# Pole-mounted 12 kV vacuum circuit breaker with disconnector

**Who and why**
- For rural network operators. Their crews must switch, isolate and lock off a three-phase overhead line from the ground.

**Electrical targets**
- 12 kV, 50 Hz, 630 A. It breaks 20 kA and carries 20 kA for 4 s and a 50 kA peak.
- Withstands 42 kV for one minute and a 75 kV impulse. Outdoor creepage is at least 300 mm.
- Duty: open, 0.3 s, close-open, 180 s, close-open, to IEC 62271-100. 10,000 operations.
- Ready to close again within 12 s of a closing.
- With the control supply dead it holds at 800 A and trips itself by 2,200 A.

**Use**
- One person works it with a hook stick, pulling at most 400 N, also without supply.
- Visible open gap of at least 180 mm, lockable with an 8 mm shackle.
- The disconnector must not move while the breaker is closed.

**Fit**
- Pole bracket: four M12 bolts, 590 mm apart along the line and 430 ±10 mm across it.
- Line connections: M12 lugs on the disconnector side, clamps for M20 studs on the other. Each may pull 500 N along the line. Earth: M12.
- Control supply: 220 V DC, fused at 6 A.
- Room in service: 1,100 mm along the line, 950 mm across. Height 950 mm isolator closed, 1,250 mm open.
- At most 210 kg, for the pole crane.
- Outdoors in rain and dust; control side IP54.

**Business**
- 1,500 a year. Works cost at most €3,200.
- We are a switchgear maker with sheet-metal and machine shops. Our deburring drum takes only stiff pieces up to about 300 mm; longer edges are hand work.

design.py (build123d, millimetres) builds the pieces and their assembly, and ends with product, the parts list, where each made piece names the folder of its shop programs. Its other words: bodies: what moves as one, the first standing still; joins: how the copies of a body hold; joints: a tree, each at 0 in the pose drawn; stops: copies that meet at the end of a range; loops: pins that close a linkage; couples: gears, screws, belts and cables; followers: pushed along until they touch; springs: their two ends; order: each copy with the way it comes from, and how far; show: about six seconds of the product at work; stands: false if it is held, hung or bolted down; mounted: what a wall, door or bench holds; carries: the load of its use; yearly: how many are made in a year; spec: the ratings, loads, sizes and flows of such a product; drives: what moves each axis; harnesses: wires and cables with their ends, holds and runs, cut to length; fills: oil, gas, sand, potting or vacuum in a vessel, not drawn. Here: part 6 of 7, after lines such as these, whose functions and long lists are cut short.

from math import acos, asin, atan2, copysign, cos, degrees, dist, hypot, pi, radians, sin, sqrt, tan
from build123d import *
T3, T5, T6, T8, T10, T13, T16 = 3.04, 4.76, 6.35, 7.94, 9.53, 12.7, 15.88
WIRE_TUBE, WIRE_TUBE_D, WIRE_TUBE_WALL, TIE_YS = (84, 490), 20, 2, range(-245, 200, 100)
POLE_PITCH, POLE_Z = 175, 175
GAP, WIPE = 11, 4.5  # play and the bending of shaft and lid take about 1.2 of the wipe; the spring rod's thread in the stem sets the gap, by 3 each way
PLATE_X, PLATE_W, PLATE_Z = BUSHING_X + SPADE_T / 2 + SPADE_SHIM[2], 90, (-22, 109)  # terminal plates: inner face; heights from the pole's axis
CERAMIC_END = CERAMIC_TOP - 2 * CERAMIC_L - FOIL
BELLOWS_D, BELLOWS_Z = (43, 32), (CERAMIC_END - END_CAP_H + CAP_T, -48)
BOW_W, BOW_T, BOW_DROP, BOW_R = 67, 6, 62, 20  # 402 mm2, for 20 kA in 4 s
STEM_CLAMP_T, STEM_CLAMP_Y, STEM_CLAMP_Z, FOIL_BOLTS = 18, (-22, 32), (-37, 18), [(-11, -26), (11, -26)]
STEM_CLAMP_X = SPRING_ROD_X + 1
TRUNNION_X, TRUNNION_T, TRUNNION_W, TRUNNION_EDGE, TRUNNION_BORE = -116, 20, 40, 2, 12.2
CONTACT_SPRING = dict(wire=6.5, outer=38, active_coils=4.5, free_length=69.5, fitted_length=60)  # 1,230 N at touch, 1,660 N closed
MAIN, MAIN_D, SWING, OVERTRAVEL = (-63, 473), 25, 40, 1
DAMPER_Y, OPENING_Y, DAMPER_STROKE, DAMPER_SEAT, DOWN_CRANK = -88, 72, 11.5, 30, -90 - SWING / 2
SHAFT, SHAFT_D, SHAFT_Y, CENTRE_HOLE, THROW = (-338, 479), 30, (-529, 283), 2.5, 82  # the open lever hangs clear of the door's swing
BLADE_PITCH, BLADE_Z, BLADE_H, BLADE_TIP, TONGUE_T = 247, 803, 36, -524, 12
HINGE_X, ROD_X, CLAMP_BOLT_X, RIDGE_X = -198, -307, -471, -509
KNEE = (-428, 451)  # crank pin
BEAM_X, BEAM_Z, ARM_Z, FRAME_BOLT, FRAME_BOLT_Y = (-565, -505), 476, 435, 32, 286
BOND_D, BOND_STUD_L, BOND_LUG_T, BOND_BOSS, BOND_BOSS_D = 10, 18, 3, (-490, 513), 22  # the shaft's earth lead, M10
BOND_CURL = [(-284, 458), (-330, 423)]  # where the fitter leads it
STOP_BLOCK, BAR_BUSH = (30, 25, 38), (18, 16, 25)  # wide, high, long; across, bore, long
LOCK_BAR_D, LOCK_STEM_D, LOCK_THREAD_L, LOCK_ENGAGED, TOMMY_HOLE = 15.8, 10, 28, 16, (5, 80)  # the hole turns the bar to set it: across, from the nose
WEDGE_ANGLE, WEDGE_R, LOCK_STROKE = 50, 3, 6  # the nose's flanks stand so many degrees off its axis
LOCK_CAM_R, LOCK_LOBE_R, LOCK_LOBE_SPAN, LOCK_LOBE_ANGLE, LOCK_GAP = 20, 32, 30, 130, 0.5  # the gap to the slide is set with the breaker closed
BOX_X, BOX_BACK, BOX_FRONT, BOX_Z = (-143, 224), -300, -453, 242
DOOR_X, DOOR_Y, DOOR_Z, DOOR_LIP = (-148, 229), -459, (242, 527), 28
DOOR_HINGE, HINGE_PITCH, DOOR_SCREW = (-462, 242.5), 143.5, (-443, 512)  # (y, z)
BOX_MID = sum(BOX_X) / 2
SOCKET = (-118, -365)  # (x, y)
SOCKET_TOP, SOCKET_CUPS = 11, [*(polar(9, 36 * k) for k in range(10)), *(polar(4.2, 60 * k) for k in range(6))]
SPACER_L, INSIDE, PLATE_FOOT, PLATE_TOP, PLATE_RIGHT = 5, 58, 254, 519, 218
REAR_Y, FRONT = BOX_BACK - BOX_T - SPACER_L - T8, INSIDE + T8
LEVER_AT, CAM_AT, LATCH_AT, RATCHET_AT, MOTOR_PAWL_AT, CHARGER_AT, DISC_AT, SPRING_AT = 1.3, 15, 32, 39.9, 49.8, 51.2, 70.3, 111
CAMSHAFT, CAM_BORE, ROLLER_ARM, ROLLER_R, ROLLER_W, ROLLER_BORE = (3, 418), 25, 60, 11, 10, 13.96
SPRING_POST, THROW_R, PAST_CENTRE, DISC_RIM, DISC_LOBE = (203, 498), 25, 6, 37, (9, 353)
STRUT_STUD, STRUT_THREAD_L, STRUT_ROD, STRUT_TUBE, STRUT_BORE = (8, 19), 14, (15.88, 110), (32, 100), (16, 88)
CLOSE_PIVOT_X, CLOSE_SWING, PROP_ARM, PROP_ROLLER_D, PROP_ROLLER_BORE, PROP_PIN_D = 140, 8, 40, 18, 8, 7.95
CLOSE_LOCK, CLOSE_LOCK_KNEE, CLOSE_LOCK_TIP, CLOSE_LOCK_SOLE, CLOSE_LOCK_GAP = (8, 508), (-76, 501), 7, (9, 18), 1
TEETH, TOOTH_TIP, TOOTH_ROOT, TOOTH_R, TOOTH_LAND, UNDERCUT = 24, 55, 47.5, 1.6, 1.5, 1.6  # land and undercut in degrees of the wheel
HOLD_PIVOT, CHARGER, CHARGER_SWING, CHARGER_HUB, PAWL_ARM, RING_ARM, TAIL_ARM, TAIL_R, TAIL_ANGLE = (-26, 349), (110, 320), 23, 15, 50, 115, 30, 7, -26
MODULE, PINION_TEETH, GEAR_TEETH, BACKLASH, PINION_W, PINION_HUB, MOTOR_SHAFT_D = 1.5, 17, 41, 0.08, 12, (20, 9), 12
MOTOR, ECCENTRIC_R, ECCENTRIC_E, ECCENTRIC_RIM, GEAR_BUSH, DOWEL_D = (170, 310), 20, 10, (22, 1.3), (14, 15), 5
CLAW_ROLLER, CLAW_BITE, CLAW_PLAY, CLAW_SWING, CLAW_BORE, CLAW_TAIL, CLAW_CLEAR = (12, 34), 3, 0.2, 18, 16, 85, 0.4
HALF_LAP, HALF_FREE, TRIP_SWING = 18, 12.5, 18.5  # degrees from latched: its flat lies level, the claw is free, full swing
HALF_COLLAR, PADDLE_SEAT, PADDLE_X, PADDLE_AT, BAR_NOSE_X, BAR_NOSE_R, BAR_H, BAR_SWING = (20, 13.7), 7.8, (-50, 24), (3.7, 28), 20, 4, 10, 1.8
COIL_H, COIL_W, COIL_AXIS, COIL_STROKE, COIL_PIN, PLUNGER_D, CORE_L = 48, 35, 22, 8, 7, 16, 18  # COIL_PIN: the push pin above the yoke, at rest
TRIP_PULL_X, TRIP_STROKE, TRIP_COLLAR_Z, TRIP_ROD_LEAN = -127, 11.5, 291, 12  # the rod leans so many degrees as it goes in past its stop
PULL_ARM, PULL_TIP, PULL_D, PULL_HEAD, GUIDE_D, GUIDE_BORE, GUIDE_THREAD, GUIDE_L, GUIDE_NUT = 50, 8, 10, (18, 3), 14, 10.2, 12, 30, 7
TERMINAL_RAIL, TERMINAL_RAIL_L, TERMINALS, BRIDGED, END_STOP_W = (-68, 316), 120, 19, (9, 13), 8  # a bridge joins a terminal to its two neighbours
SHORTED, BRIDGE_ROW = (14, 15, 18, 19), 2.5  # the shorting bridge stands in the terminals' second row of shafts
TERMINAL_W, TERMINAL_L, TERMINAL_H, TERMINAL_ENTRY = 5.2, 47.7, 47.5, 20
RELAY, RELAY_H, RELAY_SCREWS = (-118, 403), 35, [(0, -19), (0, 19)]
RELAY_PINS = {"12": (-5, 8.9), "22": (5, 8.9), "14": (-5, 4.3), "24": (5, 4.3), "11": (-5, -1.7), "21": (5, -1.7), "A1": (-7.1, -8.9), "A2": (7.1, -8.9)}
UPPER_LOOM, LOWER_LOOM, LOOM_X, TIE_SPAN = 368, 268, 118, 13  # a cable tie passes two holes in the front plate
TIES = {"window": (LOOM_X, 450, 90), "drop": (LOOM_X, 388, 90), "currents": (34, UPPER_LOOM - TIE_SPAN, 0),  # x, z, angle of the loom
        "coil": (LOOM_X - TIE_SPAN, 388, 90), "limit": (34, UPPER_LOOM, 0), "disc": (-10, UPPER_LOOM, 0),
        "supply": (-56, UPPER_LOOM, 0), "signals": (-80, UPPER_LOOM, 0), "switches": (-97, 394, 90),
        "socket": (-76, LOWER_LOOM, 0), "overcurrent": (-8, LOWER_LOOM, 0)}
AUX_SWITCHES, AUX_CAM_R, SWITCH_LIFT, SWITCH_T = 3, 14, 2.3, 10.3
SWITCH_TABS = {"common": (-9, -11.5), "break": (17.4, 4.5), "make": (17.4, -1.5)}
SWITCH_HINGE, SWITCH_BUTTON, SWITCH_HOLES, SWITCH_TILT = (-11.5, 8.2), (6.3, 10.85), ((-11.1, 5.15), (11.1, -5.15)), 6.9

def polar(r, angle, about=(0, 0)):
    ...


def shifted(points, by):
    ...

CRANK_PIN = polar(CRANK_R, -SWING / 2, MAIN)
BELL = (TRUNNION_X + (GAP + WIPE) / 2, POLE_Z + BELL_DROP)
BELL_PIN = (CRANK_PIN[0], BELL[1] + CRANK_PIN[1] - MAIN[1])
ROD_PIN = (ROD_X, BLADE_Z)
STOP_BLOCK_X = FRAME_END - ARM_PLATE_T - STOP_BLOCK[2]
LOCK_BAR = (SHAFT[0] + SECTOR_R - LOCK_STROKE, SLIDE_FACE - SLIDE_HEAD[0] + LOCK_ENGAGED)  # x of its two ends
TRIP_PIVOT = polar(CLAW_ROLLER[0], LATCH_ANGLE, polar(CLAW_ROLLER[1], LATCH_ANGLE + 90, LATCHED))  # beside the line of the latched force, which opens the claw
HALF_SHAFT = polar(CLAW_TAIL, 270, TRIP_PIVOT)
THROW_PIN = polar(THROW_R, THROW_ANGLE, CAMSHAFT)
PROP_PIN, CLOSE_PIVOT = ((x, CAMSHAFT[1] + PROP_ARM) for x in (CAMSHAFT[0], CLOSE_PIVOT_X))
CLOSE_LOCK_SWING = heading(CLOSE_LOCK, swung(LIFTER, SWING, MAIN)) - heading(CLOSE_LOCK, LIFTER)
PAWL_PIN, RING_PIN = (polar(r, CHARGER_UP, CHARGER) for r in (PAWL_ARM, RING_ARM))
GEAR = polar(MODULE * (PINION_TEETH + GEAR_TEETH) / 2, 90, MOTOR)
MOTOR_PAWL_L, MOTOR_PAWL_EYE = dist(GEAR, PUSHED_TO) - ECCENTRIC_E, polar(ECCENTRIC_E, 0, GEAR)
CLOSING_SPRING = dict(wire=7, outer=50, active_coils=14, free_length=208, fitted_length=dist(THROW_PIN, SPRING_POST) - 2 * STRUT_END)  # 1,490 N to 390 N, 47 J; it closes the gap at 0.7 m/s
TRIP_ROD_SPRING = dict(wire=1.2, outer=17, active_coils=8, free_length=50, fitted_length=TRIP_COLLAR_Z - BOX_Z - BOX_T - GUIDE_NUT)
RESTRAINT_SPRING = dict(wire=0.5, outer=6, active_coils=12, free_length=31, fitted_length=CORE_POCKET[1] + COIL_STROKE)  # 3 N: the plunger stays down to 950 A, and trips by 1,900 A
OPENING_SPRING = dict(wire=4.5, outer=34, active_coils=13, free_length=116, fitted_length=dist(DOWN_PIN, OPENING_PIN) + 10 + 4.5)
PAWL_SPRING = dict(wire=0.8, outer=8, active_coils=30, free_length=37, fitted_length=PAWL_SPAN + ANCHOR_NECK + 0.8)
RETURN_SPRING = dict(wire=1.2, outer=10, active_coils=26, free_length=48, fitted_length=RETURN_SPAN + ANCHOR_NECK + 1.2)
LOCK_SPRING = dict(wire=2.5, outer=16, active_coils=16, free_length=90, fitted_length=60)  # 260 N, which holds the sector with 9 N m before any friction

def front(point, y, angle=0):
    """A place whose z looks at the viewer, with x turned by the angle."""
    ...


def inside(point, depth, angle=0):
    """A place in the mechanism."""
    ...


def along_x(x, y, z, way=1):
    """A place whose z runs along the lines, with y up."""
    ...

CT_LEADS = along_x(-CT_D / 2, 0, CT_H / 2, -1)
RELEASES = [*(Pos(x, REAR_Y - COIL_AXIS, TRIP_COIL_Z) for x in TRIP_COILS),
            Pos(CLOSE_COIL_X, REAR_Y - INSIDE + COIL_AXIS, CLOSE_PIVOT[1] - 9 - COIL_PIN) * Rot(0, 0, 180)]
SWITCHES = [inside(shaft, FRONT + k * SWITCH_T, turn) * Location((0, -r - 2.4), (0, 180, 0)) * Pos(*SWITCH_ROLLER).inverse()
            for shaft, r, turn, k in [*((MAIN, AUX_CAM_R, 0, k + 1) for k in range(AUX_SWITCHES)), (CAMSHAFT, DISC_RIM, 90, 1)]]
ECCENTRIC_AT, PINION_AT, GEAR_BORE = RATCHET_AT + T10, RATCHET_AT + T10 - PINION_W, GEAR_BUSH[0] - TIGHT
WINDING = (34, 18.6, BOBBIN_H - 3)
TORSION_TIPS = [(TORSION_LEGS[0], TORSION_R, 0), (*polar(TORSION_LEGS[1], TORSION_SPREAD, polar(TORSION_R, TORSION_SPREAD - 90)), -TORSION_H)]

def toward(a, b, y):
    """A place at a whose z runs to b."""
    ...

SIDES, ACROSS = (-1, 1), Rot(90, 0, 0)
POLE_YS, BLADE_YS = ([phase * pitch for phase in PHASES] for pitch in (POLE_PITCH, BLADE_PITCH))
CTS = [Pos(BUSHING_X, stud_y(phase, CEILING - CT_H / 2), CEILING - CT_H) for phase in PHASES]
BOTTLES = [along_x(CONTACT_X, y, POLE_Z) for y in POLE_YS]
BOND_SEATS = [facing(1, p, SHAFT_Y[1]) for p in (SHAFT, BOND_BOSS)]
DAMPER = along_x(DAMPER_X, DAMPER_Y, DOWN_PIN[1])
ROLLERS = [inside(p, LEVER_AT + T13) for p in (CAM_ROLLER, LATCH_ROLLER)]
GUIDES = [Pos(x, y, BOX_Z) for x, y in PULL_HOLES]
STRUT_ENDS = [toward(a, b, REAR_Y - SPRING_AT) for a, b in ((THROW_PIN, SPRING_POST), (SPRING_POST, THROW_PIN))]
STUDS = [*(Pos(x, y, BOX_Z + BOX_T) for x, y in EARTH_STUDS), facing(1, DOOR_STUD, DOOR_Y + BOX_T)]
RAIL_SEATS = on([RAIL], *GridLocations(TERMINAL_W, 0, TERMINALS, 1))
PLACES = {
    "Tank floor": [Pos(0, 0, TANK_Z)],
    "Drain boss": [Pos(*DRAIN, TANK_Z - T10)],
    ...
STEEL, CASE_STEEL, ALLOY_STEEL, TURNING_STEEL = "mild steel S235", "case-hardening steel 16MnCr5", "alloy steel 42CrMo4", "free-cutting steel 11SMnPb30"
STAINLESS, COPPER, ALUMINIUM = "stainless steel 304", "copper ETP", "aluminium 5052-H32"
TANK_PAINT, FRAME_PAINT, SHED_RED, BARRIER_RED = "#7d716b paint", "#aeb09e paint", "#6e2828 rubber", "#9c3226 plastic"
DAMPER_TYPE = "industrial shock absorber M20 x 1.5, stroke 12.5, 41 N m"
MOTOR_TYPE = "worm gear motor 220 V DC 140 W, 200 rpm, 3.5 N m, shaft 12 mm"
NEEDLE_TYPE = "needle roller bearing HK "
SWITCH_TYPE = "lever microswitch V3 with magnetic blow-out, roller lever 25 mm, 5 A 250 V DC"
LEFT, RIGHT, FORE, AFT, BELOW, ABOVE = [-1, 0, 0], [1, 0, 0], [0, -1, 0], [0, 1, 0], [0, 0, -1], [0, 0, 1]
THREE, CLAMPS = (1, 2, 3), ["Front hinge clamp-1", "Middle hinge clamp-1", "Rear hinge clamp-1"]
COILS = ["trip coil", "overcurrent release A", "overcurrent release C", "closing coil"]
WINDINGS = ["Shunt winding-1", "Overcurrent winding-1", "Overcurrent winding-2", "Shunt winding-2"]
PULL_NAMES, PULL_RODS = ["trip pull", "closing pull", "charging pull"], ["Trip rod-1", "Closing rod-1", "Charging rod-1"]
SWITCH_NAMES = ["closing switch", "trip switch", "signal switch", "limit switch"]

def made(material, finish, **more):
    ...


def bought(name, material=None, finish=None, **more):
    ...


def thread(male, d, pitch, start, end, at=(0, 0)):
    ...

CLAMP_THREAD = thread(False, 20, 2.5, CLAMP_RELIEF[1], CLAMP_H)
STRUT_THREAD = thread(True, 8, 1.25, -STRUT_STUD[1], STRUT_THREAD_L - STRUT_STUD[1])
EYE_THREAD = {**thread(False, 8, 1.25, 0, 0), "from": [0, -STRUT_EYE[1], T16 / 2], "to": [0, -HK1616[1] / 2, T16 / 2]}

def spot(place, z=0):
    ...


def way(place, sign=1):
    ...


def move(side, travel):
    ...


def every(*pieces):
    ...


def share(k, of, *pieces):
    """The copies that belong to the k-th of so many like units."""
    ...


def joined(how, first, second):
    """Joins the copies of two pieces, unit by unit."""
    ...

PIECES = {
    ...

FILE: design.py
    "Pole shell": made("SMC", "#b9b4a6 plastic"),
    "Shell washer": bought("insulating washer 6.4 x 12 x 1.6, glass-epoxy", "G10 laminate", "#b5b25c plastic"),
    "Shell bolt": bought("insulating hexagon screw M6 x 20, glass-epoxy", "G10 laminate", "#b5b25c plastic", threads=[thread(True, 6, 1, 0, -20)]),
    "Drive link": made("G10 laminate", "#b5b25c plastic"),
    "Link pin": made("steel C45", "zinc steel"),
    "Link clip": bought("DIN6799 8"),
    "Main shaft": made(ALLOY_STEEL, "zinc steel"),
    "Crank": made("steel C45", "zinc steel"),
    "Hub pin": bought("slotted spring pin ISO 8752 8 x 40", "spring steel", "blackened steel"),
    "Bearing outer ring": bought("BEARING 6005"),
    "Bearing inner ring": bought("BEARING 6005"),
    "Main circlip": bought("shaft circlip DIN 471 25 x 1.2, groove 23.9 x 1.3", "spring steel", "blackened steel", flexible=True),
    "Shaft seal": bought("rotary shaft seal 25 x 47 x 7, type A, nbr", "rubber", "black rubber", grams=18),
    "Hook pin": made("steel C45", "zinc steel"),
    "Opening spring": made("spring steel", "blackened steel"),
    "Damper body": bought(DAMPER_TYPE, "steel", "blackened steel", grams=133, threads=[thread(True, 20, 1.5, -3, -71)]),
    "Damper rod": bought(DAMPER_TYPE, "hardened steel", "chrome", grams=16),
    "Damper nut": bought("ISO4035 M20x1.5"),
    "Cross beam": made(STEEL, FRAME_PAINT),
    "Beam tube": made(STEEL, FRAME_PAINT),
    "Front arm": made(STEEL, FRAME_PAINT),
    "Rear arm": made(STEEL, FRAME_PAINT),
    "Arm plate": made(STEEL, FRAME_PAINT),
    "Gusset": made(STEEL, FRAME_PAINT),
    "Stop block": made(STEEL, FRAME_PAINT),
    "Bar bush": bought("plastic plain bush 16 x 18 x 25", "PA6-GF30", "dark grey plastic", grams=2),
    "Bond boss": made(STEEL, FRAME_PAINT),
    "Bond washer": bought("ISO7089 M10"),
    "Bond nut": bought("ISO7040 M10"),
    "Bond bolt": bought("ISO4017 M10x16"),
    "Sector guard": made(STEEL, FRAME_PAINT),
    "Guard screw": bought("ISO7045 M4x8"),
    "Frame bolt": bought("ISO4017 M8x25"),
    "Serrated washer": bought("serrated lock washer DIN 6798 A 8.4", STAINLESS, "stainless steel"),
    "Frame nut": bought("ISO4032 M8"),
    "Bearing plate": made(STEEL, FRAME_PAINT),
    "Shaft bush": made("acetal (POM)", "black plastic"),
    "Bearing screw": bought("ISO7380 M6x16"),
    "Bearing nut": bought("ISO4032 M6"),
    "Thrust ring": made("acetal (POM)", "black plastic"),
    "Switch shaft": made("structural steel S355", FRAME_PAINT, threads=[thread(True, BOND_D, 1.5, -SHAFT_Y[1] - BOND_STUD_L, -SHAFT_Y[1] - BOND_LUG_T)]),
    "Crank hub": made(STEEL, FRAME_PAINT),
    "Switch crank": made(STEEL, FRAME_PAINT),
    "Lock sector": made("structural steel S355", "zinc steel"),
    "Key": bought("parallel key DIN6885 A 8 x 7 x 12", "steel C45", "steel"),
    "Lever": made(STEEL, FRAME_PAINT),
    "Lever hub": made(STEEL, FRAME_PAINT),
    "Red disc": made(ALUMINIUM, "#d81f42 paint", folder="lever_disc"),
    "Green disc": made(ALUMINIUM, "#43a38a paint", folder="lever_disc"),
    "Post core": made("pultruded GRP", "#b5b25c plastic"),
    "Post fitting": made(STEEL, "zinc steel"),
    "Post jacket": made("silicone HTV", SHED_RED),
    "Post washer": bought("ISO7089 M8"),
    "Post bolt": bought("ISO4017 M8x20"),
    "Fixed contact": made(COPPER, "silver"),
    "Pad bolt": bought("ISO4017 M8x20"),
    "Front hinge clamp": made("brass CC754S", "silver", threads=[CLAMP_THREAD]),
    "Middle hinge clamp": made("brass CC754S", "silver", threads=[CLAMP_THREAD]),
    "Rear hinge clamp": made("brass CC754S", "silver", threads=[CLAMP_THREAD]),
    "Clamp washer": bought("conical spring washer DIN 6796 M8", "spring steel", "zinc steel"),
    "Clamp bolt": bought("ISO4017 M8x45"),
    "Clamp nut": bought("ISO4032 M8"),
    "Blade": made(COPPER, "silver"),
    "Blade spacer": made(STAINLESS, "stainless steel"),
    "Hinge spring": made(STAINLESS, "stainless steel"),
    "Blade spring": made(STAINLESS, "stainless steel"),
    "Blade washer": bought("ISO7089 M10"),
    "Hinge bolt": bought("ISO4017 M10x65"),
    "Hinge nut": bought("ISO7040 M10"),
    "Blade bolt": bought("ISO4017 M10x60"),
    "Blade nut": bought("ISO7040 M10"),
    "Rod core": made("pultruded GRP", "#b5b25c plastic"),
    "Rod eye": made(STEEL, "zinc steel"),
    "Rod jacket": made("silicone HTV", SHED_RED),
    "Rod pin": made(STAINLESS, "stainless steel"),
    "Rod washer": bought("ISO7089 M8"),
    "Split pin": bought("split pin 2 x 16, legs bent apart", "mild steel", "zinc steel", flexible=True),
    "Interlock bar": made(ALLOY_STEEL, "zinc steel", threads=[thread(True, LOCK_STEM_D, 1.5, LOCK_BAR[1] - LOCK_BAR[0] - LOCK_THREAD_L, LOCK_BAR[1] - LOCK_BAR[0])]),
    "Interlock spring": made(STAINLESS, "stainless steel"),
    "Interlock nut": bought("ISO4032 M10"),
    "Interlock slide": made(STEEL, "zinc steel"),
    "Interlock finger": bought("ISO2338 8x80"),
    "Slot cover": made("acetal (POM)", "black plastic"),
    "Interlock cam": made("steel C45", "zinc steel"),
    "Box shell": made(STEEL, TANK_PAINT),
    "Box floor": made(STEEL, TANK_PAINT),
    "Box roof": made(STEEL, TANK_PAINT),
    "Lintel": made(STEEL, TANK_PAINT),
    "Door boss": made(STEEL, TANK_PAINT),
    "Door screw": bought("ISO4762 M6x10"),
    "Shaft grommet": bought("rubber grommet, hole 30, bore 25", "rubber", "black rubber"),
    "Door": made(STEEL, TANK_PAINT),
    "Door gasket": made("foam", "black rubber"),
    "Box leaf": bought("small butt hinge, 24 long", STAINLESS, "stainless steel"),
    "Door leaf": bought("small butt hinge, 24 long", STAINLESS, "stainless steel"),
    "Leaf screw": bought("ISO7045 M3x6"),
    "Position plate": made(ALUMINIUM, "#d81f42 paint"),
    "Rating plate": made(ALUMINIUM, "black paint"),
    "Rivet": bought("RIVET 3x2.81"),
    "Pointer boss": made(STEEL, TANK_PAINT),
    "Pointer pin": bought("slotted spring pin ISO 8752 4 x 26", "spring steel", "blackened steel"),
    "Pointer spindle": made("stainless steel 303", "stainless steel"),
    "Pointer": made(STEEL, "#ec9420 paint"),
    "Dome nut": bought("DIN1587 M6"),
    "Socket": bought("circular inlet socket for the 220 V DC supply and control, 16 poles, four of them self-shorting for current transformers, M28, with cap", "aluminium", FRAME_PAINT, grams=90, threads=[thread(True, 28, 1.5, 0, 8)]),
    "Socket nut": bought("panel nut M28 x 1.5", "brass", "nickel", threads=[thread(False, 28, 1.5, 0, 5)]),
    "Rod guide": made("brass C360", "nickel", threads=[thread(True, GUIDE_D, 1, 1.5, GUIDE_THREAD)]),
    "Guide nut": bought("ISO4035 M14x1"),
    "Trip rod": made("stainless steel 303", "stainless steel"),
    "Trip rod spring": made(STAINLESS, "stainless steel"),
    "Closing rod": made(STAINLESS, "stainless steel"),
    "Charging rod": made(STAINLESS, "stainless steel"),
    "Small ring": made(STAINLESS, "stainless steel", set=True),
    "Large ring": made(STAINLESS, "stainless steel", set=True),
    "Plate spacer": made(TURNING_STEEL, "zinc steel"),
    "Box bolt": bought("ISO4017 M8x35"),
    "Rear plate": made(STEEL, "zinc steel"),
    "Main bush": bought("wrapped composite bush 25 x 28 x 10", "steel with PTFE lining", "tin-plated steel", grams=9),
    "Front plate": made(STEEL, "zinc steel"),
    "Pillar": made(TURNING_STEEL, "zinc steel"),
    "Pillar screw": bought("ISO7380 M8x20"),
    "Spring post": made(ALLOY_STEEL, "blackened steel"),
    "Pivot shaft": made(ALLOY_STEEL, "blackened steel"),
    "Pivot clip": bought("DIN6799 10"),
    "Camshaft cup": bought(NEEDLE_TYPE + "2010", "case-hardened sheet steel", "steel", grams=5),
    "Camshaft cage": bought(NEEDLE_TYPE + "2010", "bearing steel 100Cr6", "steel", grams=7),
    "Camshaft shim": bought("shim ring 20 x 28 x 1, steel, DIN 988", "steel", "steel"),
    "Camshaft": made(CASE_STEEL, "blackened steel"),
    "Closing cam": made(CASE_STEEL, "blackened steel"),
    "Ratchet wheel": made(CASE_STEEL, "blackened steel"),
    "Latch pin": made(CASE_STEEL, "blackened steel"),
    "Prop roller": made("bearing steel 100Cr6", "steel"),
    "Crank disc": made("steel C45", "zinc steel"),
    "Disc pin": bought("slotted spring pin ISO 8752 6 x 50", "spring steel", "blackened steel"),
    "Crank pin": made(CASE_STEEL, "blackened steel"),
    "Closing spring": made("spring steel", "blackened steel"),
    "Strut eye": made("steel C45", "zinc steel", threads=[EYE_THREAD]),
    "Strut seat": made(TURNING_STEEL, "zinc steel"),
    "Strut rod": made(ALLOY_STEEL, "blackened steel", threads=[STRUT_THREAD]),
    "Strut tube": made(TURNING_STEEL, "blackened steel", threads=[STRUT_THREAD]),
    "Strut cup": bought(NEEDLE_TYPE + "1616", "case-hardened sheet steel", "steel", grams=6),
    "Strut cage": bought(NEEDLE_TYPE + "1616", "bearing steel 100Cr6", "steel", grams=10),
    "Strut bush": bought("sintered bronze bush 16 x 22 x 16", "sintered bronze", "bronze"),
    "Pin circlip": bought("shaft circlip DIN 471 16 x 1, groove 15.2 x 1.1", "spring steel", "blackened steel", flexible=True),
    "Main lever": made(ALLOY_STEEL, "blackened steel"),
    "Lever circlip": bought("shaft circlip DIN 471 20 x 1.2, groove 19 x 1.3", "spring steel", "blackened steel", flexible=True),
    "Lever stop": bought("ISO2338 16x22"),
    "Roller": made("bearing steel 100Cr6", "steel"),
    "Needle cup": bought(NEEDLE_TYPE + "1010", "case-hardened sheet steel", "steel", grams=2.3),
    "Needle cage": bought(NEEDLE_TYPE + "1010", "bearing steel 100Cr6", "steel", grams=1.8),
    "Roller pin": made(CASE_STEEL, "blackened steel"),
    "Trip latch": made(CASE_STEEL, "blackened steel"),
    "Latch shaft": made(ALLOY_STEEL, "blackened steel"),
    "Trip shaft": made(CASE_STEEL, "blackened steel"),
    "Trip paddle": made("steel DC01", "zinc steel"),
    "Paddle screw": bought("ISO7045 M4x25"),
    "Paddle nut": bought("lock nut M4 with nylon insert, DIN 985", STEEL, "zinc steel", threads=[thread(False, 4, 0.7, 0, 5)]),
    "Trip bar": made(STEEL, "zinc steel"),
    "Closing latch": made(CASE_STEEL, "blackened steel"),
    "Closing lock": made("steel C45", "zinc steel"),
    "Lock dowel": bought("ISO2338 6x40"),
    "Latch stop": bought("ISO2338 8x50"),
    "Rod stop": bought("ISO2338 8x20"),
    "Charger stop": bought("ISO2338 8x16"),
    "Charging lever": made("steel C45", "zinc steel"),
    "Pawl pin": made(ALLOY_STEEL, "blackened steel"),
    "Pawl washer": bought("ISO7089 M8"),
    "Driving pawl": made(CASE_STEEL, "blackened steel"),
    "Motor pawl": made(CASE_STEEL, "blackened steel"),
    "Holding pawl": made(CASE_STEEL, "blackened steel"),
    "Pawl dowel": bought("ISO2338 5x20"),
    "Spring peg": bought("grooved pin with neck DIN 1469 5 x 16", "steel", "zinc steel"),
    "Lever anchor": bought("grooved pin with neck DIN 1469 5 x 25", "steel", "zinc steel"),
    "Short anchor": bought("grooved pin with neck DIN 1469 5 x 40", "steel", "zinc steel"),
    "Long anchor": bought("grooved pin with neck DIN 1469 5 x 55", "steel", "zinc steel"),
    "Pawl spring": made(STAINLESS, "stainless steel"),
    "Return spring": made(STAINLESS, "stainless steel"),
    "Torsion spring": made("stainless spring steel 301", "stainless steel"),
    "Shaft sleeve": made("acetal (POM)", "white plastic"),
    "Pawl sleeve": made("acetal (POM)", "white plastic"),
    "Motor case": bought(MOTOR_TYPE, "aluminium", "dark grey paint", grams=1800),
    "Motor shaft": bought(MOTOR_TYPE, "steel", "steel", grams=45),
    "Motor washer": bought("ISO7089 M6"),
    "Motor screw": bought("ISO4762 M6x65"),
    "Pinion": made(ALLOY_STEEL, "blackened steel"),
    "Pinion pin": bought("slotted spring pin ISO 8752 4 x 20", "spring steel", "blackened steel"),
    "Gear wheel": made(ALLOY_STEEL, "blackened steel"),
    "Eccentric": made(CASE_STEEL, "blackened steel"),
    "Gear dowel": bought("ISO2338 5x16"),
    "Gear bush": bought("wrapped composite bush 12 x 14 x 15", "steel with PTFE lining", "tin-plated steel", grams=4.5),
    "Release yoke": made("steel DC01", "zinc steel"),
    "Release core": made(TURNING_STEEL, "zinc steel"),
    "Release bobbin": made("PBT-GF30 V0", "black plastic"),
    "Shunt winding": made("copper winding", "copper"),
    "Overcurrent winding": made("copper winding", "copper"),
    "Release plunger": made(TURNING_STEEL, "zinc steel"),

    "Push pin": made("brass C360", "brass"),
    "Plunger clip": bought("DIN6799 3.2"),
    "Restraint spring": made(STAINLESS, "stainless steel"),
    "Yoke screw": bought("ISO7045 M4x12"),
    "Switch cam": made("acetal (POM)", "white plastic"),
    "Set screw": bought("ISO4026 M4x8"),
    "Microswitch body": bought(SWITCH_TYPE, "pbt", "black plastic", grams=6),
    "Microswitch lever": bought(SWITCH_TYPE, STAINLESS, "stainless steel", grams=0.8),
    "Auxiliary screw": bought("long pan head machine screw M3 x 40", STEEL, "zinc steel", threads=[thread(True, 3, 0.5, 0, -40)]),
    "Limit screw": bought("ISO7045 M3x16"),
    "Terminal rail": bought("DIN rail 35 x 7.5, 120 long", "steel", "zinc steel"),
    "Rail screw": bought("ISO7045 M4x8"),
    "Rail terminal": bought("feed-through terminal block with screw clamps, for DIN rail, 2.5 mm2 24 A", "PA6-GF30 V0", "light grey plastic", grams=7.3),
    "End stop": bought("rail end clip 8 mm", "PA6-GF30 V0", "dark grey plastic", grams=8),
    "Terminal bridge": bought("plug-in bridge for rail terminals, 3 poles at 5.2", "copper", "red plastic", grams=2),
    "Shorting bridge": bought("plug-in bridge for rail terminals, 6 poles at 5.2, two tongues broken out", "copper", "red plastic", grams=4),
    "Relay": bought("power relay with flange, 2 changeover contacts 10 A, coil 220 V DC", "PC", "#d9c9a0 plastic", grams=40),
    "Relay screw": bought("ISO7045 M3x8"),
    "Wire seal": bought("sealing plug for bore 16, 6 wires to 3.7", "rubber", "black rubber"),
    "Earth stud": bought("weld stud M6 x 10, ISO 13918 PT", STEEL, "copper plated steel", threads=[thread(True, 6, 1, 1.5, 10)]),
    "Earth washer": bought("ISO7089 M6"),
    "Earth nut": bought("ISO4032 M6"),
}

BODIES = {
    "frame": ["Tank floor-1"],
    "breaker": [*every("Main shaft", "Crank", "Bearing inner ring", "Main circlip", "Interlock cam", "Main lever", "Lever circlip", "Lock dowel", "Switch cam", "Set screw", "Pointer pin"),
                *every("Hub pin")[:6], "Hook pin-1", *every("Roller pin"), *every("Needle cage")[:2]],
    "cam roller": ["Roller-1", "Needle cup-1"],
    "latch roller": ["Roller-2", "Needle cup-2"],
    **{f"link {k}": share(k, 3, "Drive link", "Link pin", "Link clip") for k in THREE},
    **{f"bell crank {k}": [f"Bell crank-{k}"] for k in THREE},
    **{f"trunnion {k}": [f"Trunnion-{k}"] for k in THREE},
    **{f"contact {k}": share(k, 3, "Moving stem", "Moving contact", "Bellows shield", "Stem clamp", "Pinch washer", "Pinch bolt", "Foil washer", "Foil bolt",
                             "Spring rod", "Stem washer", "Stem nut", "Wipe nut", "Contact spring") for k in THREE},
    "damper": ["Damper rod-1"],
    "interlock": every("Interlock bar", "Interlock spring", "Interlock nut", "Interlock slide", "Interlock finger", "Slot cover"),
    "disconnector": [*every("Switch shaft", "Crank hub", "Switch crank", "Lock sector", "Lever", "Lever hub", "Red disc", "Green disc", "Bond nut"), "Bond washer-1", *every("Hub pin")[6:],
                     *every("Rod pin", "Rod washer", "Split pin")[::2]],
    **{f"rod {k}": share(k, 3, "Rod core", "Rod eye", "Rod jacket") for k in THREE},
    **{f"blade {k}": [*share(k, 3, "Blade", "Blade spacer", "Hinge spring", "Blade spring", "Blade washer", "Hinge bolt", "Hinge nut", "Blade bolt", "Blade nut"),
                      *share(2 * k, 6, "Rod pin", "Rod washer", "Split pin")] for k in THREE},
    "camshaft": [*every("Camshaft", "Camshaft cage", "Closing cam", "Ratchet wheel", "Latch pin", "Crank disc", "Disc pin", "Crank pin", "Strut cage", "Key"), "Pin circlip-4", "Pin circlip-5"],
    "prop roller": ["Prop roller-1"],
    "strut tube": ["Strut tube-1", "Strut seat-2", "Strut eye-2", "Strut bush-1"],
    "strut rod": ["Strut rod-1", "Strut seat-1", "Strut eye-1", "Strut cup-1", "Closing spring-1"],
    "motor": every("Motor shaft", "Pinion", "Pinion pin"),
    "eccentric": every("Gear wheel", "Eccentric", "Gear dowel", "Gear bush"),
    "motor pawl": ["Motor pawl-1", "Spring peg-6"],
    "charging lever": [*every("Charging lever", "Pawl pin", "Pawl washer", "Lever anchor"), "Spring peg-5"],
    "charging pull": ["Charging rod-1", "Large ring-1"],
    "driving pawl": ["Driving pawl-1", "Spring peg-1", "Pawl spring-1"],
    "holding pawl": ["Holding pawl-1", "Pawl dowel-1"],
    "trip latch": ["Trip latch-1", "Spring peg-2"],
    "trip shaft": [*every("Trip shaft", "Trip paddle", "Paddle screw", "Paddle nut"), *every("Needle cage")[2:]],
    "trip bar": ["Trip bar-1"],
    "closing latch": ["Closing latch-1", "Spring peg-3"],
    "closing lock": ["Closing lock-1", "Spring peg-4"],
    "trip pull": ["Trip rod-1", "Small ring-1"],
    "closing pull": ["Closing rod-1", "Small ring-2"],
    **{coil: share(k + 1, 4, "Release plunger", "Push pin", "Plunger clip") for k, coil in enumerate(COILS)},
    **{name: [f"Microswitch lever-{k + 1}"] for k, name in enumerate(SWITCH_NAMES)},
    "door": every("Door", "Door gasket", "Door leaf", "Position plate", "Rating plate", "Rivet", "Pointer boss") + ["Earth stud-3", "Earth washer-3", "Earth nut-3"],
    "pointer": every("Pointer spindle", "Pointer", "Dome nut"),
    "left door screw": ["Door screw-1"],
    "right door screw": ["Door screw-2"],
}

SEAT_COLLARS = ["Slant collar-1", "Collar-1", "Slant collar-2", "Slant collar-3", "Collar-2", "Slant collar-4"]
JOINS = [
    # Screws and nuts without a spring washer or a nylon insert are set with thread locker, except those of door, rim and earth; it isn't listed
    # MIG welds; the studs are stud-welded
    *(join for pair in [
        ("Tank end", "Tank floor"), ("Tank side", "Tank floor"), ("Tank end", "Tank rim"), ("Tank side", "Tank rim"), ("Base rail", "Tank side"), ("Earth tab", "Tank rim"),
        ("Drain boss", "Tank floor"),
        *((piece, "Lid flange") for piece in ("Hood", "Lid front plate", "Lid rear plate")),
        *(("Hood", piece) for piece in ("Lid front plate", "Lid rear plate", "Collar", "Slant collar", "Lifting lug", "Damper block", "Spring lug", "Tie bridge", "CT stud")),
        *(("Damper rib", piece) for piece in ("Hood", "Damper block")), *(("Hood rib", piece) for piece in ("Hood", "Lid front plate", "Lid rear plate")),
        *((piece, "Lid front plate") for piece in ("Box boss", "Wire tube", "Interlock guide", "Slide rest")), ("Slide rest", "Lid flange"),
        *((piece, "Cross beam") for piece in ("Front arm", "Rear arm", "Gusset", "Beam tube")), ("Beam tube", "Front arm"), ("Beam tube", "Rear arm"),
        ("Stop block", "Front arm"), ("Bond boss", "Rear arm"), ("Switch crank", "Crank hub"), ("Lock sector", "Switch shaft"),
        *((piece, "Box shell") for piece in ("Box floor", "Box roof", "Lintel", "Door boss")), ("Lintel", "Box roof"), ("Door leaf", "Door"), ("Pointer boss", "Door"),
    ] for join in joined("weld", *pair)),
    *([end, side, "weld"] for end in every("Tank end") for side in every("Tank side")),
    *([tab, f"Tank side-{k % 2 + 1}", "weld"] for k, tab in enumerate(every("Barrier tab"))),
    *([seat, collar, "weld"] for seat, collar in zip(every("Bushing seat"), SEAT_COLLARS)),
    *([stud, sheet, "weld"] for stud, sheet in zip(every("Earth stud"), ["Box floor-1", "Box floor-1", "Door-1"])),
    *([copy, plate, "weld"] for piece in ("Bearing housing", "Frame bracket") for copy, plate in zip(every(piece), every("Lid front plate", "Lid rear plate"))),
    *([a, b, "weld"] for a, b in zip(every("Arm plate", "Lever hub", "Stop block"), every("Front arm", "Rear arm", "Lever", "Arm plate"))),
    *(join for pair in [("End cap", "End shield"), ("End cap", "Ceramic tube"), ("Shield ring", "Ceramic tube"), ("Shield ring", "Vapour shield"),
                        ("Bellows shield", "Moving stem"), ("Getter", "Fixed stem")] for join in joined("braze", *pair)),
    *(join for k in THREE for join in (
        [f"Contact-{k}", f"Fixed stem-{k}", "braze"], [f"Moving contact-{k}", f"Moving stem-{k}", "braze"], [f"End cap-{2 * k - 1}", f"Fixed stem-{k}", "braze"],
        [f"Bellows-{k}", f"End cap-{2 * k}", "braze"], [f"Guide bush-{k}", f"End cap-{2 * k}", "glue"])),
    # Insulators, transformers and coils
    *joined("overmould", "Bushing body", "Bushing stud"), *joined("glue", "Bushing flange", "Bushing body"), *joined("overmould", "Bushing jacket", "Bushing body"),
    *joined("crimp", "Post fitting", "Post core"), *joined("overmould", "Post jacket", "Post core"),
    *joined("crimp", "Rod eye", "Rod core"), *joined("overmould", "Rod jacket", "Rod core"),
    *joined("overmould", "Bushing jacket", "Bushing stud"), *joined("overmould", "Post jacket", "Post fitting"), *joined("overmould", "Rod jacket", "Rod eye"),
    *joined("glue", "CT winding", "CT core"), *joined("overmould", "CT body", "CT winding"),
    *([winding, bobbin, "glue"] for winding, bobbin in zip(WINDINGS, every("Release bobbin"))),
    *([f"{colour} cap-1", f"Bushing stud-{k + 4}", "press"] for k, colour in enumerate(("Red", "Green", "Yellow"))),
    # Press fits
    *(join for pair in [
        ("Bearing outer ring", "Bearing housing"), ("Bearing inner ring", "Main shaft"), ("Shaft seal", "Bearing housing"),
        ("Shaft bush", "Bearing plate"), ("Bar bush", "Stop block"), ("Interlock finger", "Interlock slide"),
        ("Closing cam", "Camshaft"), ("Ratchet wheel", "Camshaft"), ("Latch pin", "Ratchet wheel"), ("Crank pin", "Crank disc"),
        ("Disc pin", "Crank disc"), ("Pinion pin", "Pinion"), ("Pawl dowel", "Holding pawl"), ("Charger stop", "Front plate"), ("Release core", "Release yoke"),
        *((pin, hub) for pin in ("Gear dowel", "Gear bush") for hub in ("Gear wheel", "Eccentric")),
        ("Push pin", "Release plunger"), ("Wire seal", "Wire tube"),
        ("Pawl pin", "Charging lever"), ("Lever anchor", "Charging lever"), ("Roller pin", "Main lever"), ("Lock dowel", "Main lever"), ("Pointer pin", "Main shaft"),
        *((piece, "Rear plate") for piece in ("Main bush", "Lever stop", "Latch stop", "Rod stop", "Short anchor", "Long anchor")),
    ] for join in joined("press", *pair)),
    *([a, b, "press"] for a, b in [
        *zip(every("Hub pin"), every("Crank", "Interlock cam", "Lever hub", "Crank hub")), *zip(every("Hook pin"), ["Crank-5", "Spring lug-1"]),
        *zip(every("Needle cup", "Camshaft cup", "Strut cup", "Strut bush"), every("Roller", "Rear plate", "Front plate", "Rear plate", "Front plate", "Strut eye")),
        *zip(every("Spring peg"), every("Driving pawl", "Trip latch", "Closing latch", "Closing lock", "Charging lever", "Motor pawl")),
        *(("Shorting bridge-1", f"Rail terminal-{k}") for k in SHORTED),
        *((bridge, f"Rail terminal-{k + beside}") for bridge, k in zip(every("Terminal bridge"), BRIDGED) for beside in (-1, 0, 1))]),
    *joined("glue", "Red disc", "Lever"), *joined("glue", "Green disc", "Lever"), *joined("glue", "Door gasket", "Door"),
    *joined("clamp", "Stem clamp", "Moving stem"), *joined("clamp", "End stop", "Terminal rail"), *([ring, rod, "linked"] for ring, rod in zip(every("Small ring", "Large ring"), PULL_RODS)),
]


def hinge(name, parent, place, span=None, sign=1, **more):
    """A joint has the name of the body that it moves."""
    return {"name": name, "type": "hinge", "on": parent, "moves": name, "at": spot(place), "axis": way(place, sign), **({"range": span} if span else {}), **more}


def slide(name, place, span, sign=1, parent="frame"):
    return {**hinge(name, parent, place, span, sign), "type": "slide"}


FULL_SWING, UNSCREWED, CHARGING_TURN = SWING + OVERTRAVEL, 12 * 360, TEETH / 2 * 360
PULL_STROKES = [TRIP_STROKE, PULL_ARM * radians(CLOSE_SWING), RING_ARM * radians(CHARGER_SWING)]
STRUT_TRAVEL = [dist(CAMSHAFT, SPRING_POST) + s * (THROW_R + 0.5) - dist(THROW_PIN, SPRING_POST) for s in SIDES]
DOOR_FREE = {"left door screw": UNSCREWED, "right door screw": UNSCREWED}
JOINTS = [
    hinge("motor", "frame", inside(MOTOR, FRONT + 10)),
    hinge("eccentric", "frame", inside(GEAR, ECCENTRIC_AT)),
    hinge("motor pawl", "eccentric", inside(MOTOR_PAWL_EYE, MOTOR_PAWL_AT + T6 / 2), [-10, CHARGING_TURN + 10]),  # the eccentric turns in it without end; the range is one charge
    hinge("charging lever", "frame", inside(CHARGER, CHARGER_AT + T6 / 2), [0, CHARGER_SWING]),
    hinge("camshaft", "frame", inside(CAMSHAFT, INSIDE / 2), sign=-1, holds_by=["Prop roller-1", "Closing latch-1"],
          after={"closing coil": COIL_STROKE, "breaker": FULL_SWING, "pointer": SWING}),
    hinge("prop roller", "camshaft", inside(PROP_PIN, LATCH_AT + T6 / 2)),
    hinge("strut tube", "frame", inside(SPRING_POST, SPRING_AT)),
    slide("strut rod", STRUT_ENDS[1] * Pos(0, 0, STRUT_TUBE[1]), STRUT_TRAVEL, parent="strut tube"),
    hinge("driving pawl", "charging lever", inside(PAWL_PIN, RATCHET_AT + T10 / 2), [-CHARGER_SWING - 8, 4]),
    hinge("holding pawl", "frame", inside(HOLD_PIVOT, RATCHET_AT + T10 / 2), [-3, 10]),
    *(slide(coil, place * Pos(0, 0, -COIL_H / 2), [0, COIL_STROKE]) for coil, place in zip(COILS, RELEASES)),
    hinge("closing latch", "frame", inside(CLOSE_PIVOT, LATCH_AT + T6 / 2), [0, CLOSE_SWING], -1),
    hinge("breaker", "frame", front(MAIN, 0), [0, FULL_SWING]),
    hinge("closing lock", "frame", inside(CLOSE_LOCK, LATCH_AT + T6 / 2), [0, CLOSE_LOCK_SWING + 0.5]),
    hinge("cam roller", "breaker", ROLLERS[0] * Pos(0, 0, ROLLER_W / 2)),
    hinge("trip latch", "frame", inside(TRIP_PIVOT, CAM_AT + T10 / 2), [-CLAW_SWING - 4, 0]),
    hinge("trip bar", "frame", inside(CHARGER, COIL_AXIS), [0, BAR_SWING + 0.1], -1),
    hinge("trip shaft", "frame", inside(HALF_SHAFT, INSIDE / 2), [-HALF_FREE, TRIP_SWING - HALF_FREE]),
    hinge("latch roller", "breaker", ROLLERS[1] * Pos(0, 0, ROLLER_W / 2)),
    *(slide(name, guide * Pos(0, 0, GUIDE_L / 2), [0, stroke], -1) for name, guide, stroke in zip(PULL_NAMES, GUIDES, PULL_STROKES)),
    *(joint for k, y in zip(THREE, POLE_YS) for joint in (
        hinge(f"link {k}", "breaker", front(CRANK_PIN, y)),
        hinge(f"bell crank {k}", "frame", front(BELL, y)),
        slide(f"trunnion {k}", along_x(TRUNNION_X, y, POLE_Z), [0, GAP + WIPE + 1]),
        slide(f"contact {k}", BOTTLES[k - 1] * Pos(0, 0, CERAMIC_END), [0, GAP]))),
    slide("damper", DAMPER, [0, DAMPER_STROKE]),
    *(hinge(name, "frame", place * Pos(*SWITCH_HINGE, SWITCH_T / 2), [0, 6.8], -1) for name, place in zip(SWITCH_NAMES, SWITCHES)),
    hinge("disconnector", "frame", front(SHAFT, 0), [0, THROW], -1, holds_by=["Interlock bar-1", "Lock sector-1"]),
    slide("interlock", along_x(STOP_BLOCK_X + BAR_BUSH[2] / 2, -FRAME_BOLT_Y, SHAFT[1]), [0, LOCK_STROKE + LOCK_GAP]),
    *(joint for k, y in zip(THREE, BLADE_YS) for joint in (
        hinge(f"rod {k}", "disconnector", front(KNEE, y)),
        hinge(f"blade {k}", "frame", front((HINGE_X, BLADE_Z), y)))),
    *({**hinge(f"{side} door screw", "frame", place, [0, UNSCREWED]), "type": "screw", "pitch": 1, "comes_out": True} for side, place in zip(("left", "right"), PLACES["Door screw"])),
    hinge("door", "frame", along_x(BOX_MID, *DOOR_HINGE), [0, 219], after=DOOR_FREE, holds_by="hand"),
    hinge("pointer", "door", front(MAIN, DOOR_Y), [-4, FULL_SWING + 4]),
]

LOOPS = [
    *(loop for k, y in zip(THREE, POLE_YS) for loop in (
        {"between": [f"link {k}", f"bell crank {k}"], "at": spot(front(BELL_PIN, y)), "axis": FORE},
        {"between": [f"bell crank {k}", f"trunnion {k}"], "type": "slot", "at": [TRUNNION_X, y, POLE_Z], "axis": FORE, "along": way(toward(BELL, (TRUNNION_X, POLE_Z), y))})),
    *({"between": [f"rod {k}", f"blade {k}"], "at": spot(front(ROD_PIN, y)), "axis": FORE} for k, y in zip(THREE, BLADE_YS)),
    {"between": ["strut rod", "camshaft"], "at": spot(STRUT_ENDS[0]), "axis": FORE},
]

COUPLES = [{"follows": "eccentric", "drive": "motor", "ratio": -PINION_TEETH / GEAR_TEETH, "between": ["Gear wheel-1", "Pinion-1"]}]

FOLLOWERS = [
    {"joint": "motor pawl", "between": ["Motor pawl-1", "Ratchet wheel-1"], "pushed": True},  # its spring keeps it on the teeth
    {"joint": "driving pawl", "between": ["Driving pawl-1", "Ratchet wheel-1"], "toward": 1},
    {"joint": "holding pawl", "between": ["Holding pawl-1", "Ratchet wheel-1"], "toward": -1},
    {"joint": "closing latch", "between": ["Closing latch-1", "Push pin-4"], "toward": -1},
    {"joint": "breaker", "between": ["Roller-1", "Closing cam-1"], "pushed": True},  # the claw keeps it closed, and its springs open it
    {"joint": "closing lock", "between": every("Closing lock", "Lock dowel", "Closing latch"), "toward": 1},
    {"joint": "trip latch", "between": ["Trip latch-1", "Roller-2"], "pushed": True},  # its spring also draws it back to its stop
    {"joint": "trip bar", "between": ["Trip bar-1", *every("Push pin")[:3]], "toward": -1},
    {"joint": "trip shaft", "between": every("Trip shaft", "Trip paddle", "Trip latch", "Trip bar", "Trip rod"), "toward": -1},
    *({"joint": f"contact {k}", "between": [f"Wipe nut-{k}", f"Trunnion-{k}"], "toward": 1} for k in THREE),
    {"joint": "damper", "between": ["Damper rod-1", "Crank-4"], "toward": 1},
    {"joint": "interlock", "between": ["Interlock bar-1", "Lock sector-1"], "toward": -1},
    *({"joint": name, "between": [f"Microswitch lever-{k + 1}", cam], "toward": -1} for k, (name, cam) in enumerate(zip(SWITCH_NAMES, [*["Switch cam-1"] * AUX_SWITCHES, "Crank disc-1"]))),
    *({"joint": name, "between": [rod, lever], "toward": 1} for name, rod, lever in zip(PULL_NAMES[1:], PULL_RODS[1:], every("Closing latch", "Charging lever"))),
    {"joint": "pointer", "between": ["Pointer spindle-1", "Pointer pin-1"], "pushed": True},
]

STOPS = [
    {"joint": "breaker", "at": 0, "between": ["Main lever-1", "Lever stop-1"]},
    {"joint": "breaker", "at": FULL_SWING, "between": ["Main lever-1", "Lever stop-2"]},
    {"joint": "trip latch", "at": 0, "between": ["Trip latch-1", "Latch stop-1"]},
    *({"joint": "closing latch", "at": at, "between": ["Closing latch-1", stop]} for at, stop in zip((0, CLOSE_SWING), every("Latch stop")[1:])),
    {"joint": "trip bar", "at": 0, "between": ["Trip bar-1", "Pillar-4"]},
    *({"joint": "trip pull", "at": at, "between": ["Trip rod-1", stop]} for at, stop in ((0, "Rod stop-1"), (TRIP_STROKE, "Rod guide-1"))),
    *({"joint": "charging lever", "at": at, "between": ["Charging lever-1", stop]} for at, stop in zip((0, CHARGER_SWING), every("Charger stop"))),
    *({"joint": f"contact {k}", "at": GAP, "between": [f"Moving contact-{k}", f"Contact-{k}"]} for k in THREE),
    *({"joint": "disconnector", "at": angle, "between": ["Lock sector-1", "Stop block-1"]} for angle in (0, THROW)),
    *({"joint": coil, "at": at, "between": [f"{piece}-{k + 1}", f"Release core-{k + 1}"]} for k, coil in enumerate(COILS) for at, piece in ((0, "Plunger clip"), (COIL_STROKE, "Release plunger"))),
]


def sprung(piece, length, *bodies):
    """The copies of a spring, each from the first body of its pair to the second."""
    return [{"copy": copy, "from": [a, spot(place)], "to": [b, spot(place, length)]} for copy, place, (a, b) in zip(every(piece), PLACES[piece], bodies)]


SPRINGS = [
    *sprung("Contact spring", CONTACT_SPRING["fitted_length"], *[(f"trunnion {k}", f"contact {k}") for k in THREE]),
    # It is the air's pressure on the bellows, 110 N, more than their spring, that keeps each wipe nut on its trunnion
    *sprung("Bellows", BELLOWS_Z[1] - BELLOWS_Z[0], *[("frame", f"contact {k}") for k in THREE]),
    # The bow of each foil link flexes like a pack of leaves
    *({"copy": f"Foil link-{k}", "from": ["frame", [BOW_T / 2 - PLATE_X, y + 15, POLE_Z]], "to": [f"contact {k}", [STEM_CLAMP_X - BOW_T / 2, y, POLE_Z + FOIL_BOLTS[0][1]]]}
      for k, y in zip(THREE, POLE_YS)),
    *sprung("Opening spring", OPENING_SPRING["fitted_length"], ("breaker", "frame")),
    *sprung("Closing spring", CLOSING_SPRING["fitted_length"], ("strut rod", "strut tube")),
    *sprung("Pawl spring", PAWL_SPRING["fitted_length"], ("driving pawl", "charging lever"), ("trip latch", "frame"), ("closing latch", "frame"), ("closing lock", "frame")),
    *sprung("Return spring", RETURN_SPRING["fitted_length"], ("charging lever", "frame"), ("motor pawl", "frame")),
    *sprung("Trip rod spring", TRIP_ROD_SPRING["fitted_length"], ("frame", "trip pull")),
    *sprung("Restraint spring", RESTRAINT_SPRING["fitted_length"], *[(coil, "frame") for coil in COILS[1:3]]),
    *({"copy": copy, "from": ["frame", spot(place * Pos(TORSION_TIPS[0]))], "to": [body, spot(place * Pos(TORSION_TIPS[1]))]}
      for copy, place, body in zip(every("Torsion spring"), PLACES["Torsion spring"], ("trip shaft", "holding pawl"))),
    *sprung("Interlock spring", LOCK_SPRING["fitted_length"], ("frame", "interlock")),
]


# Wiring
# The control supply, 220 V DC, is fused at 6 A in the pole's cabinet.
# Terminals: 1 close, 2 trip, 3 to 5 position signal, 6 motor supply, 7 negative while the spring is charged, 8 to 10 negative, 11 trip coil,
# 12 to 14 star point, earthed in the box, 15 current B, 16 and 17 currents A and C, 18 and 19 the same behind their overcurrent releases.
# The releases are always in circuit, and the shorting bridge returns all three currents to the star point, so no transformer is ever open.
# It is pulled only where a cabinet's relay is to read the currents; the socket's contacts 11 to 14 then short themselves as its plug comes out.
# The limit switch returns either the motor or the closing coil, so the coil gets no current until the spring is charged.
# Against pumping, the closed breaker passes the closing command to the relay, which holds itself and cuts off the closing coil.

def depth_at(x, z, depth):
    return [x, REAR_Y - depth, z]


def wire_end(copy, by, out, pins):
    middle = [sum(values) / len(pins) for values in zip(*pins.values())]
    return {"on": copy, "by": by, "at": middle, "out": out, "pins": pins}


def clamps(side, *numbers):
    """The upper or lower clamps of some terminals."""
    pins = {str(k): spot(RAIL_SEATS[k - 1] * Pos(0, side[2] * TERMINAL_L / 2), TERMINAL_ENTRY) for k in numbers}
    return wire_end(f"Rail terminal-{numbers[len(numbers) // 2]}", "ferrule", side, pins)


def tabs(out, *which):
    """Tabs of the switches, each as (switch, tab)."""
    return wire_end(f"Microswitch body-{which[0][0]}", "spade 4.8", out, {f"{tab}{k}": spot(SWITCHES[k - 1] * Pos(*SWITCH_TABS[tab]), SWITCH_T / 2) for k, tab in which})


def leads(copy, at, out, row, pitch=4):
    return {"on": copy, "by": "lead", "at": at, "out": out, "row": row, "pitch": pitch}


def coil_leads(k, out):
    return leads(WINDINGS[k - 1], spot(Pos(*move(out, WINDING[0] / 2)) * RELEASES[k - 1], -COIL_H / 2), out, ABOVE)


def earth_ring(k, out):
    return {"on": f"Earth stud-{k}", "by": "ring M6", "at": spot(STUDS[k - 1], 1), "out": out, "row": way(STUDS[k - 1])}


def ties(**bundles):
    """Ties on the front plate, each with the diameter of its bundle."""
    return {name: {"tie": "Front plate-1", "at": depth_at(x, z, FRONT + d / 2 + 0.3), "along": ABOVE if angle else RIGHT}
            for name, d in bundles.items() for x, z, angle in [TIES[name]]}


CONTROL, NEGATIVE, COIL_LEAD, CURRENT, EARTHING = "1 mm2 grey", "1 mm2 blue", "0.75 mm2 black", "2.5 mm2 black", "2.5 mm2 green-yellow flex"
PHASE_WIRES = list(zip("ABC", ("2.5 mm2 yellow", "2.5 mm2 green", "2.5 mm2 red"), (16, 15, 17)))
HARNESSES = [
    {"name": "Transformer leads", "after": "Set screw-1",
     "ends": {
         **{f"ct {phase}": leads(f"CT winding-{k}", spot(CTS[k - 1] * CT_LEADS), LEFT, ABOVE) for phase, k in zip("CBA", THREE)},
         # The ferrules are crimped on once the leads have passed the tube
         "x12": {**clamps(ABOVE, *range(12, 18)), "fitted_in_place": True}},
     "holds": {
         **{f"bridge {k + 1}": {"tie": f"Tie bridge-{k + 1}", "at": [WIRE_TUBE[0], y, WIRE_TUBE[1] + k / 2], "along": AFT, "after": "CT nut-6"} for k, y in enumerate(TIE_YS)},
         "seal": {"by": "Wire seal-1", "at": spot(PLACES["Wire seal"][0], -4), "along": AFT},
         **ties(window=10.8, drop=10.8, currents=10.8)},
     "runs": [
         ["ct A", 56, "bridge 5", 101, "bridge 4", 101, "bridge 3", 101, "bridge 2", 101, "bridge 1", 71, "seal", 114, depth_at(100, 486, 62), "window", 64, "drop", 105, "currents", 95, "x12"],
         ["ct B", 58, "bridge 3"], ["ct C", 60, "bridge 1"]],
     "wires": [
         *([f"I{phase}", f"ct {phase}.1", f"x12.{k}", wire, 5] for phase, wire, k in PHASE_WIRES),
         *(["STAR", f"ct {phase}.2", f"x12.{k - 3}", CURRENT, 5] for phase, _, k in PHASE_WIRES)]},
    {"name": "Mechanism loom", "after": "Set screw-1",
     "ends": {
         "closing coil": coil_leads(4, RIGHT),
         "motor": leads("Motor case-1", depth_at(MOTOR[0] - 90, MOTOR[1] + 26, FRONT + 29), ABOVE, FORE),
         "limit common": tabs(RIGHT, (4, "common")), "limit tabs": tabs(BELOW, (4, "break"), (4, "make")),
         "commons": tabs(BELOW, (2, "common"), (1, "common"), (3, "common")),
         "tabs": tabs(LEFT, (2, "make"), (1, "break"), (1, "make"), (3, "break"), (3, "make")),
         "relay": wire_end("Relay-1", "solder", FORE, {pin: spot(PLACES["Relay"][0] * Pos(*p), RELAY_H + 6.4) for pin, p in RELAY_PINS.items() if pin not in ("12", "24")}),
         "x1": clamps(ABOVE, 1, 2, 3, 4, 5), "x6": clamps(ABOVE, 6, 7, 8, 9, 11)},
     "holds": ties(coil=5.2, limit=6.6, disc=6.6, supply=7.4, signals=8.1, switches=8.1),
     "runs": [
         ["closing coil", 130, depth_at(148, 431, 60), depth_at(LOOM_X, 418, 81), "coil", 85, "limit", 45, "disc", 47, "supply", 25, "signals", 36, "switches", 65, "tabs"],
         ["limit common", 70, "coil"], ["limit tabs", 46, "limit"], ["motor", 75, "limit"],
         ["supply", 60, "x6"], ["signals", 64, "x1"], ["commons", 65, "supply"], ["switches", 85, depth_at(-97, 418, 105), "relay"]],
     "wires": [
         ["CLOSE", "x1.1", "relay.11", CONTROL, 1.5], ["CLOSE", "relay.11", "commons.common1", CONTROL, 1.5],
         ["HOLD", "tabs.make1", "relay.A1", CONTROL, 0.01], ["HOLD", "tabs.make1", "relay.14", CONTROL, 0.01],
         ["READY", "tabs.break1", "relay.21", CONTROL, 1.5], ["CLOSING COIL", "relay.22", "closing coil.1", COIL_LEAD, 1.5],
         ["TRIP", "x1.2", "commons.common2", CONTROL, 1.5], ["TRIP COIL", "tabs.make2", "x6.11", CONTROL, 1.5],
         ["SIGNAL", "x1.3", "commons.common3", CONTROL, 0.1], ["CLOSED", "tabs.make3", "x1.4", CONTROL, 0.1], ["OPEN", "tabs.break3", "x1.5", CONTROL, 0.1],
         ["+220V", "x6.6", "motor.1", "1 mm2 red", 0.7], ["MOTOR", "motor.2", "limit tabs.make4", NEGATIVE, 0.7],
         ["CHARGED", "closing coil.2", "limit tabs.break4", COIL_LEAD, 1.5], ["CHARGED", "limit tabs.break4", "x6.7", CONTROL, 0.1],
         ["0V", "relay.A2", "x6.8", NEGATIVE, 0.01], ["0V", "limit common.common4", "x6.9", NEGATIVE, 1.5]]},
    {"name": "Trip coil leads", "after": "Set screw-1",
     "ends": {"trip coil": coil_leads(1, FORE), "x10": clamps(BELOW, 10, 11)},
     "runs": [["trip coil", 85, "x10"]],
     "wires": [["TRIP COIL", "trip coil.1", "x10.11", COIL_LEAD, 1.5], ["0V", "trip coil.2", "x10.10", COIL_LEAD, 1.5]]},
    {"name": "Overcurrent leads", "after": "Set screw-1",
     "ends": {"release A": coil_leads(2, FORE), "release C": coil_leads(3, FORE), "x16": clamps(BELOW, 16, 17), "x18": clamps(ABOVE, 18, 19)},
     "holds": {"fork": {"at": depth_at(10, 270, 72), "along": LEFT}, **ties(overcurrent=5.4)},
     "runs": [["release A", 37, "fork", 19, "overcurrent", 43, "x16"], ["release C", 70, "fork"], ["fork", 140, depth_at(2, 316, 95), depth_at(-10, 362, 100), "x18"]],
     "wires": [[net, f"release {phase}.{pin}", clamp, "1.5 mm2 black", 5]
               for phase, _, k in PHASE_WIRES[::2] for net, pin, clamp in ((f"I{phase}", 1, f"x16.{k}"), (f"RETURN {phase}", 2, f"x18.{k + 2}"))]},
    {"name": "Socket loom", "after": "Socket nut-1",
     "ends": {"cups": wire_end("Socket-1", "solder", ABOVE, {str(k + 1): [*cup, BOX_Z + SOCKET_TOP] for k, cup in enumerate(shifted(SOCKET_CUPS, SOCKET))}),
              "x1": clamps(BELOW, *range(1, 9)), "x12": clamps(BELOW, 12, 13, 15), "x18": clamps(BELOW, 18, 19), "earth": earth_ring(1, LEFT)},
     "holds": {"fork": {"at": depth_at(-113, 272, 72), "along": [1, -2, 0]}, **ties(socket=10.8)},
     "runs": [["cups", 33, "fork", 39, "socket", 42, "x12"], ["socket", 85, depth_at(-45, 260, 95), "x18"], ["fork", 32, "x1"], ["fork", 62, "earth"]],
     "wires": [
         *([net, f"cups.{k + 1}", f"x1.{k + 1}", CONTROL, amps]
           for k, (net, amps) in enumerate([("CLOSE", 1.5), ("TRIP", 1.5), ("SIGNAL", 0.1), ("CLOSED", 0.1), ("OPEN", 0.1), ("+220V", 0.7), ("CHARGED", 0.1)])),
         ["0V", "cups.8", "x1.8", NEGATIVE, 2.2],
         ["RETURN A", "cups.11", "x18.18", CURRENT, 5], ["IB", "cups.12", "x12.15", CURRENT, 5], ["RETURN C", "cups.13", "x18.19", CURRENT, 5], ["STAR", "cups.14", "x12.13", CURRENT, 5],
         ["STAR>PE", "x12.12", "earth.1", EARTHING], ["PE", "cups.10", "earth.1", EARTHING]]},
    {"name": "Door bond", "after": "Leaf screw-6",
     "ends": {"box": earth_ring(2, RIGHT), "door": earth_ring(3, LEFT)},
     "runs": [["box", 175, "door"]],
     "wires": [["PE", "box.1", "door.1", EARTHING]]},

    # Lever, shaft and cranks are earthed by this lead, the frame by its serrated washers, and the lid by the gasket stops, which lie on bare steel
    {"name": "Shaft bond", "after": "Bond bolt-1",
     "ends": {end: {"on": copy, "by": "ring M10", "at": spot(seat), "out": way(toward((0, 0), polar(1, angle), 0)), "row": AFT}
              for end, copy, seat, angle in zip(("shaft", "frame"), ("Switch shaft-1", "Bond bolt-1"), BOND_SEATS, (25, -15))},
     # It curls round under the shaft's end, and uncurls as the blades open
     "runs": [["shaft", 312, *([x, SHAFT_Y[1] + 7, z] for x, z in BOND_CURL), "frame"]],
     "wires": [["PE", "shaft.1", "frame.1", "50 mm2 green-yellow flex"]]},
]
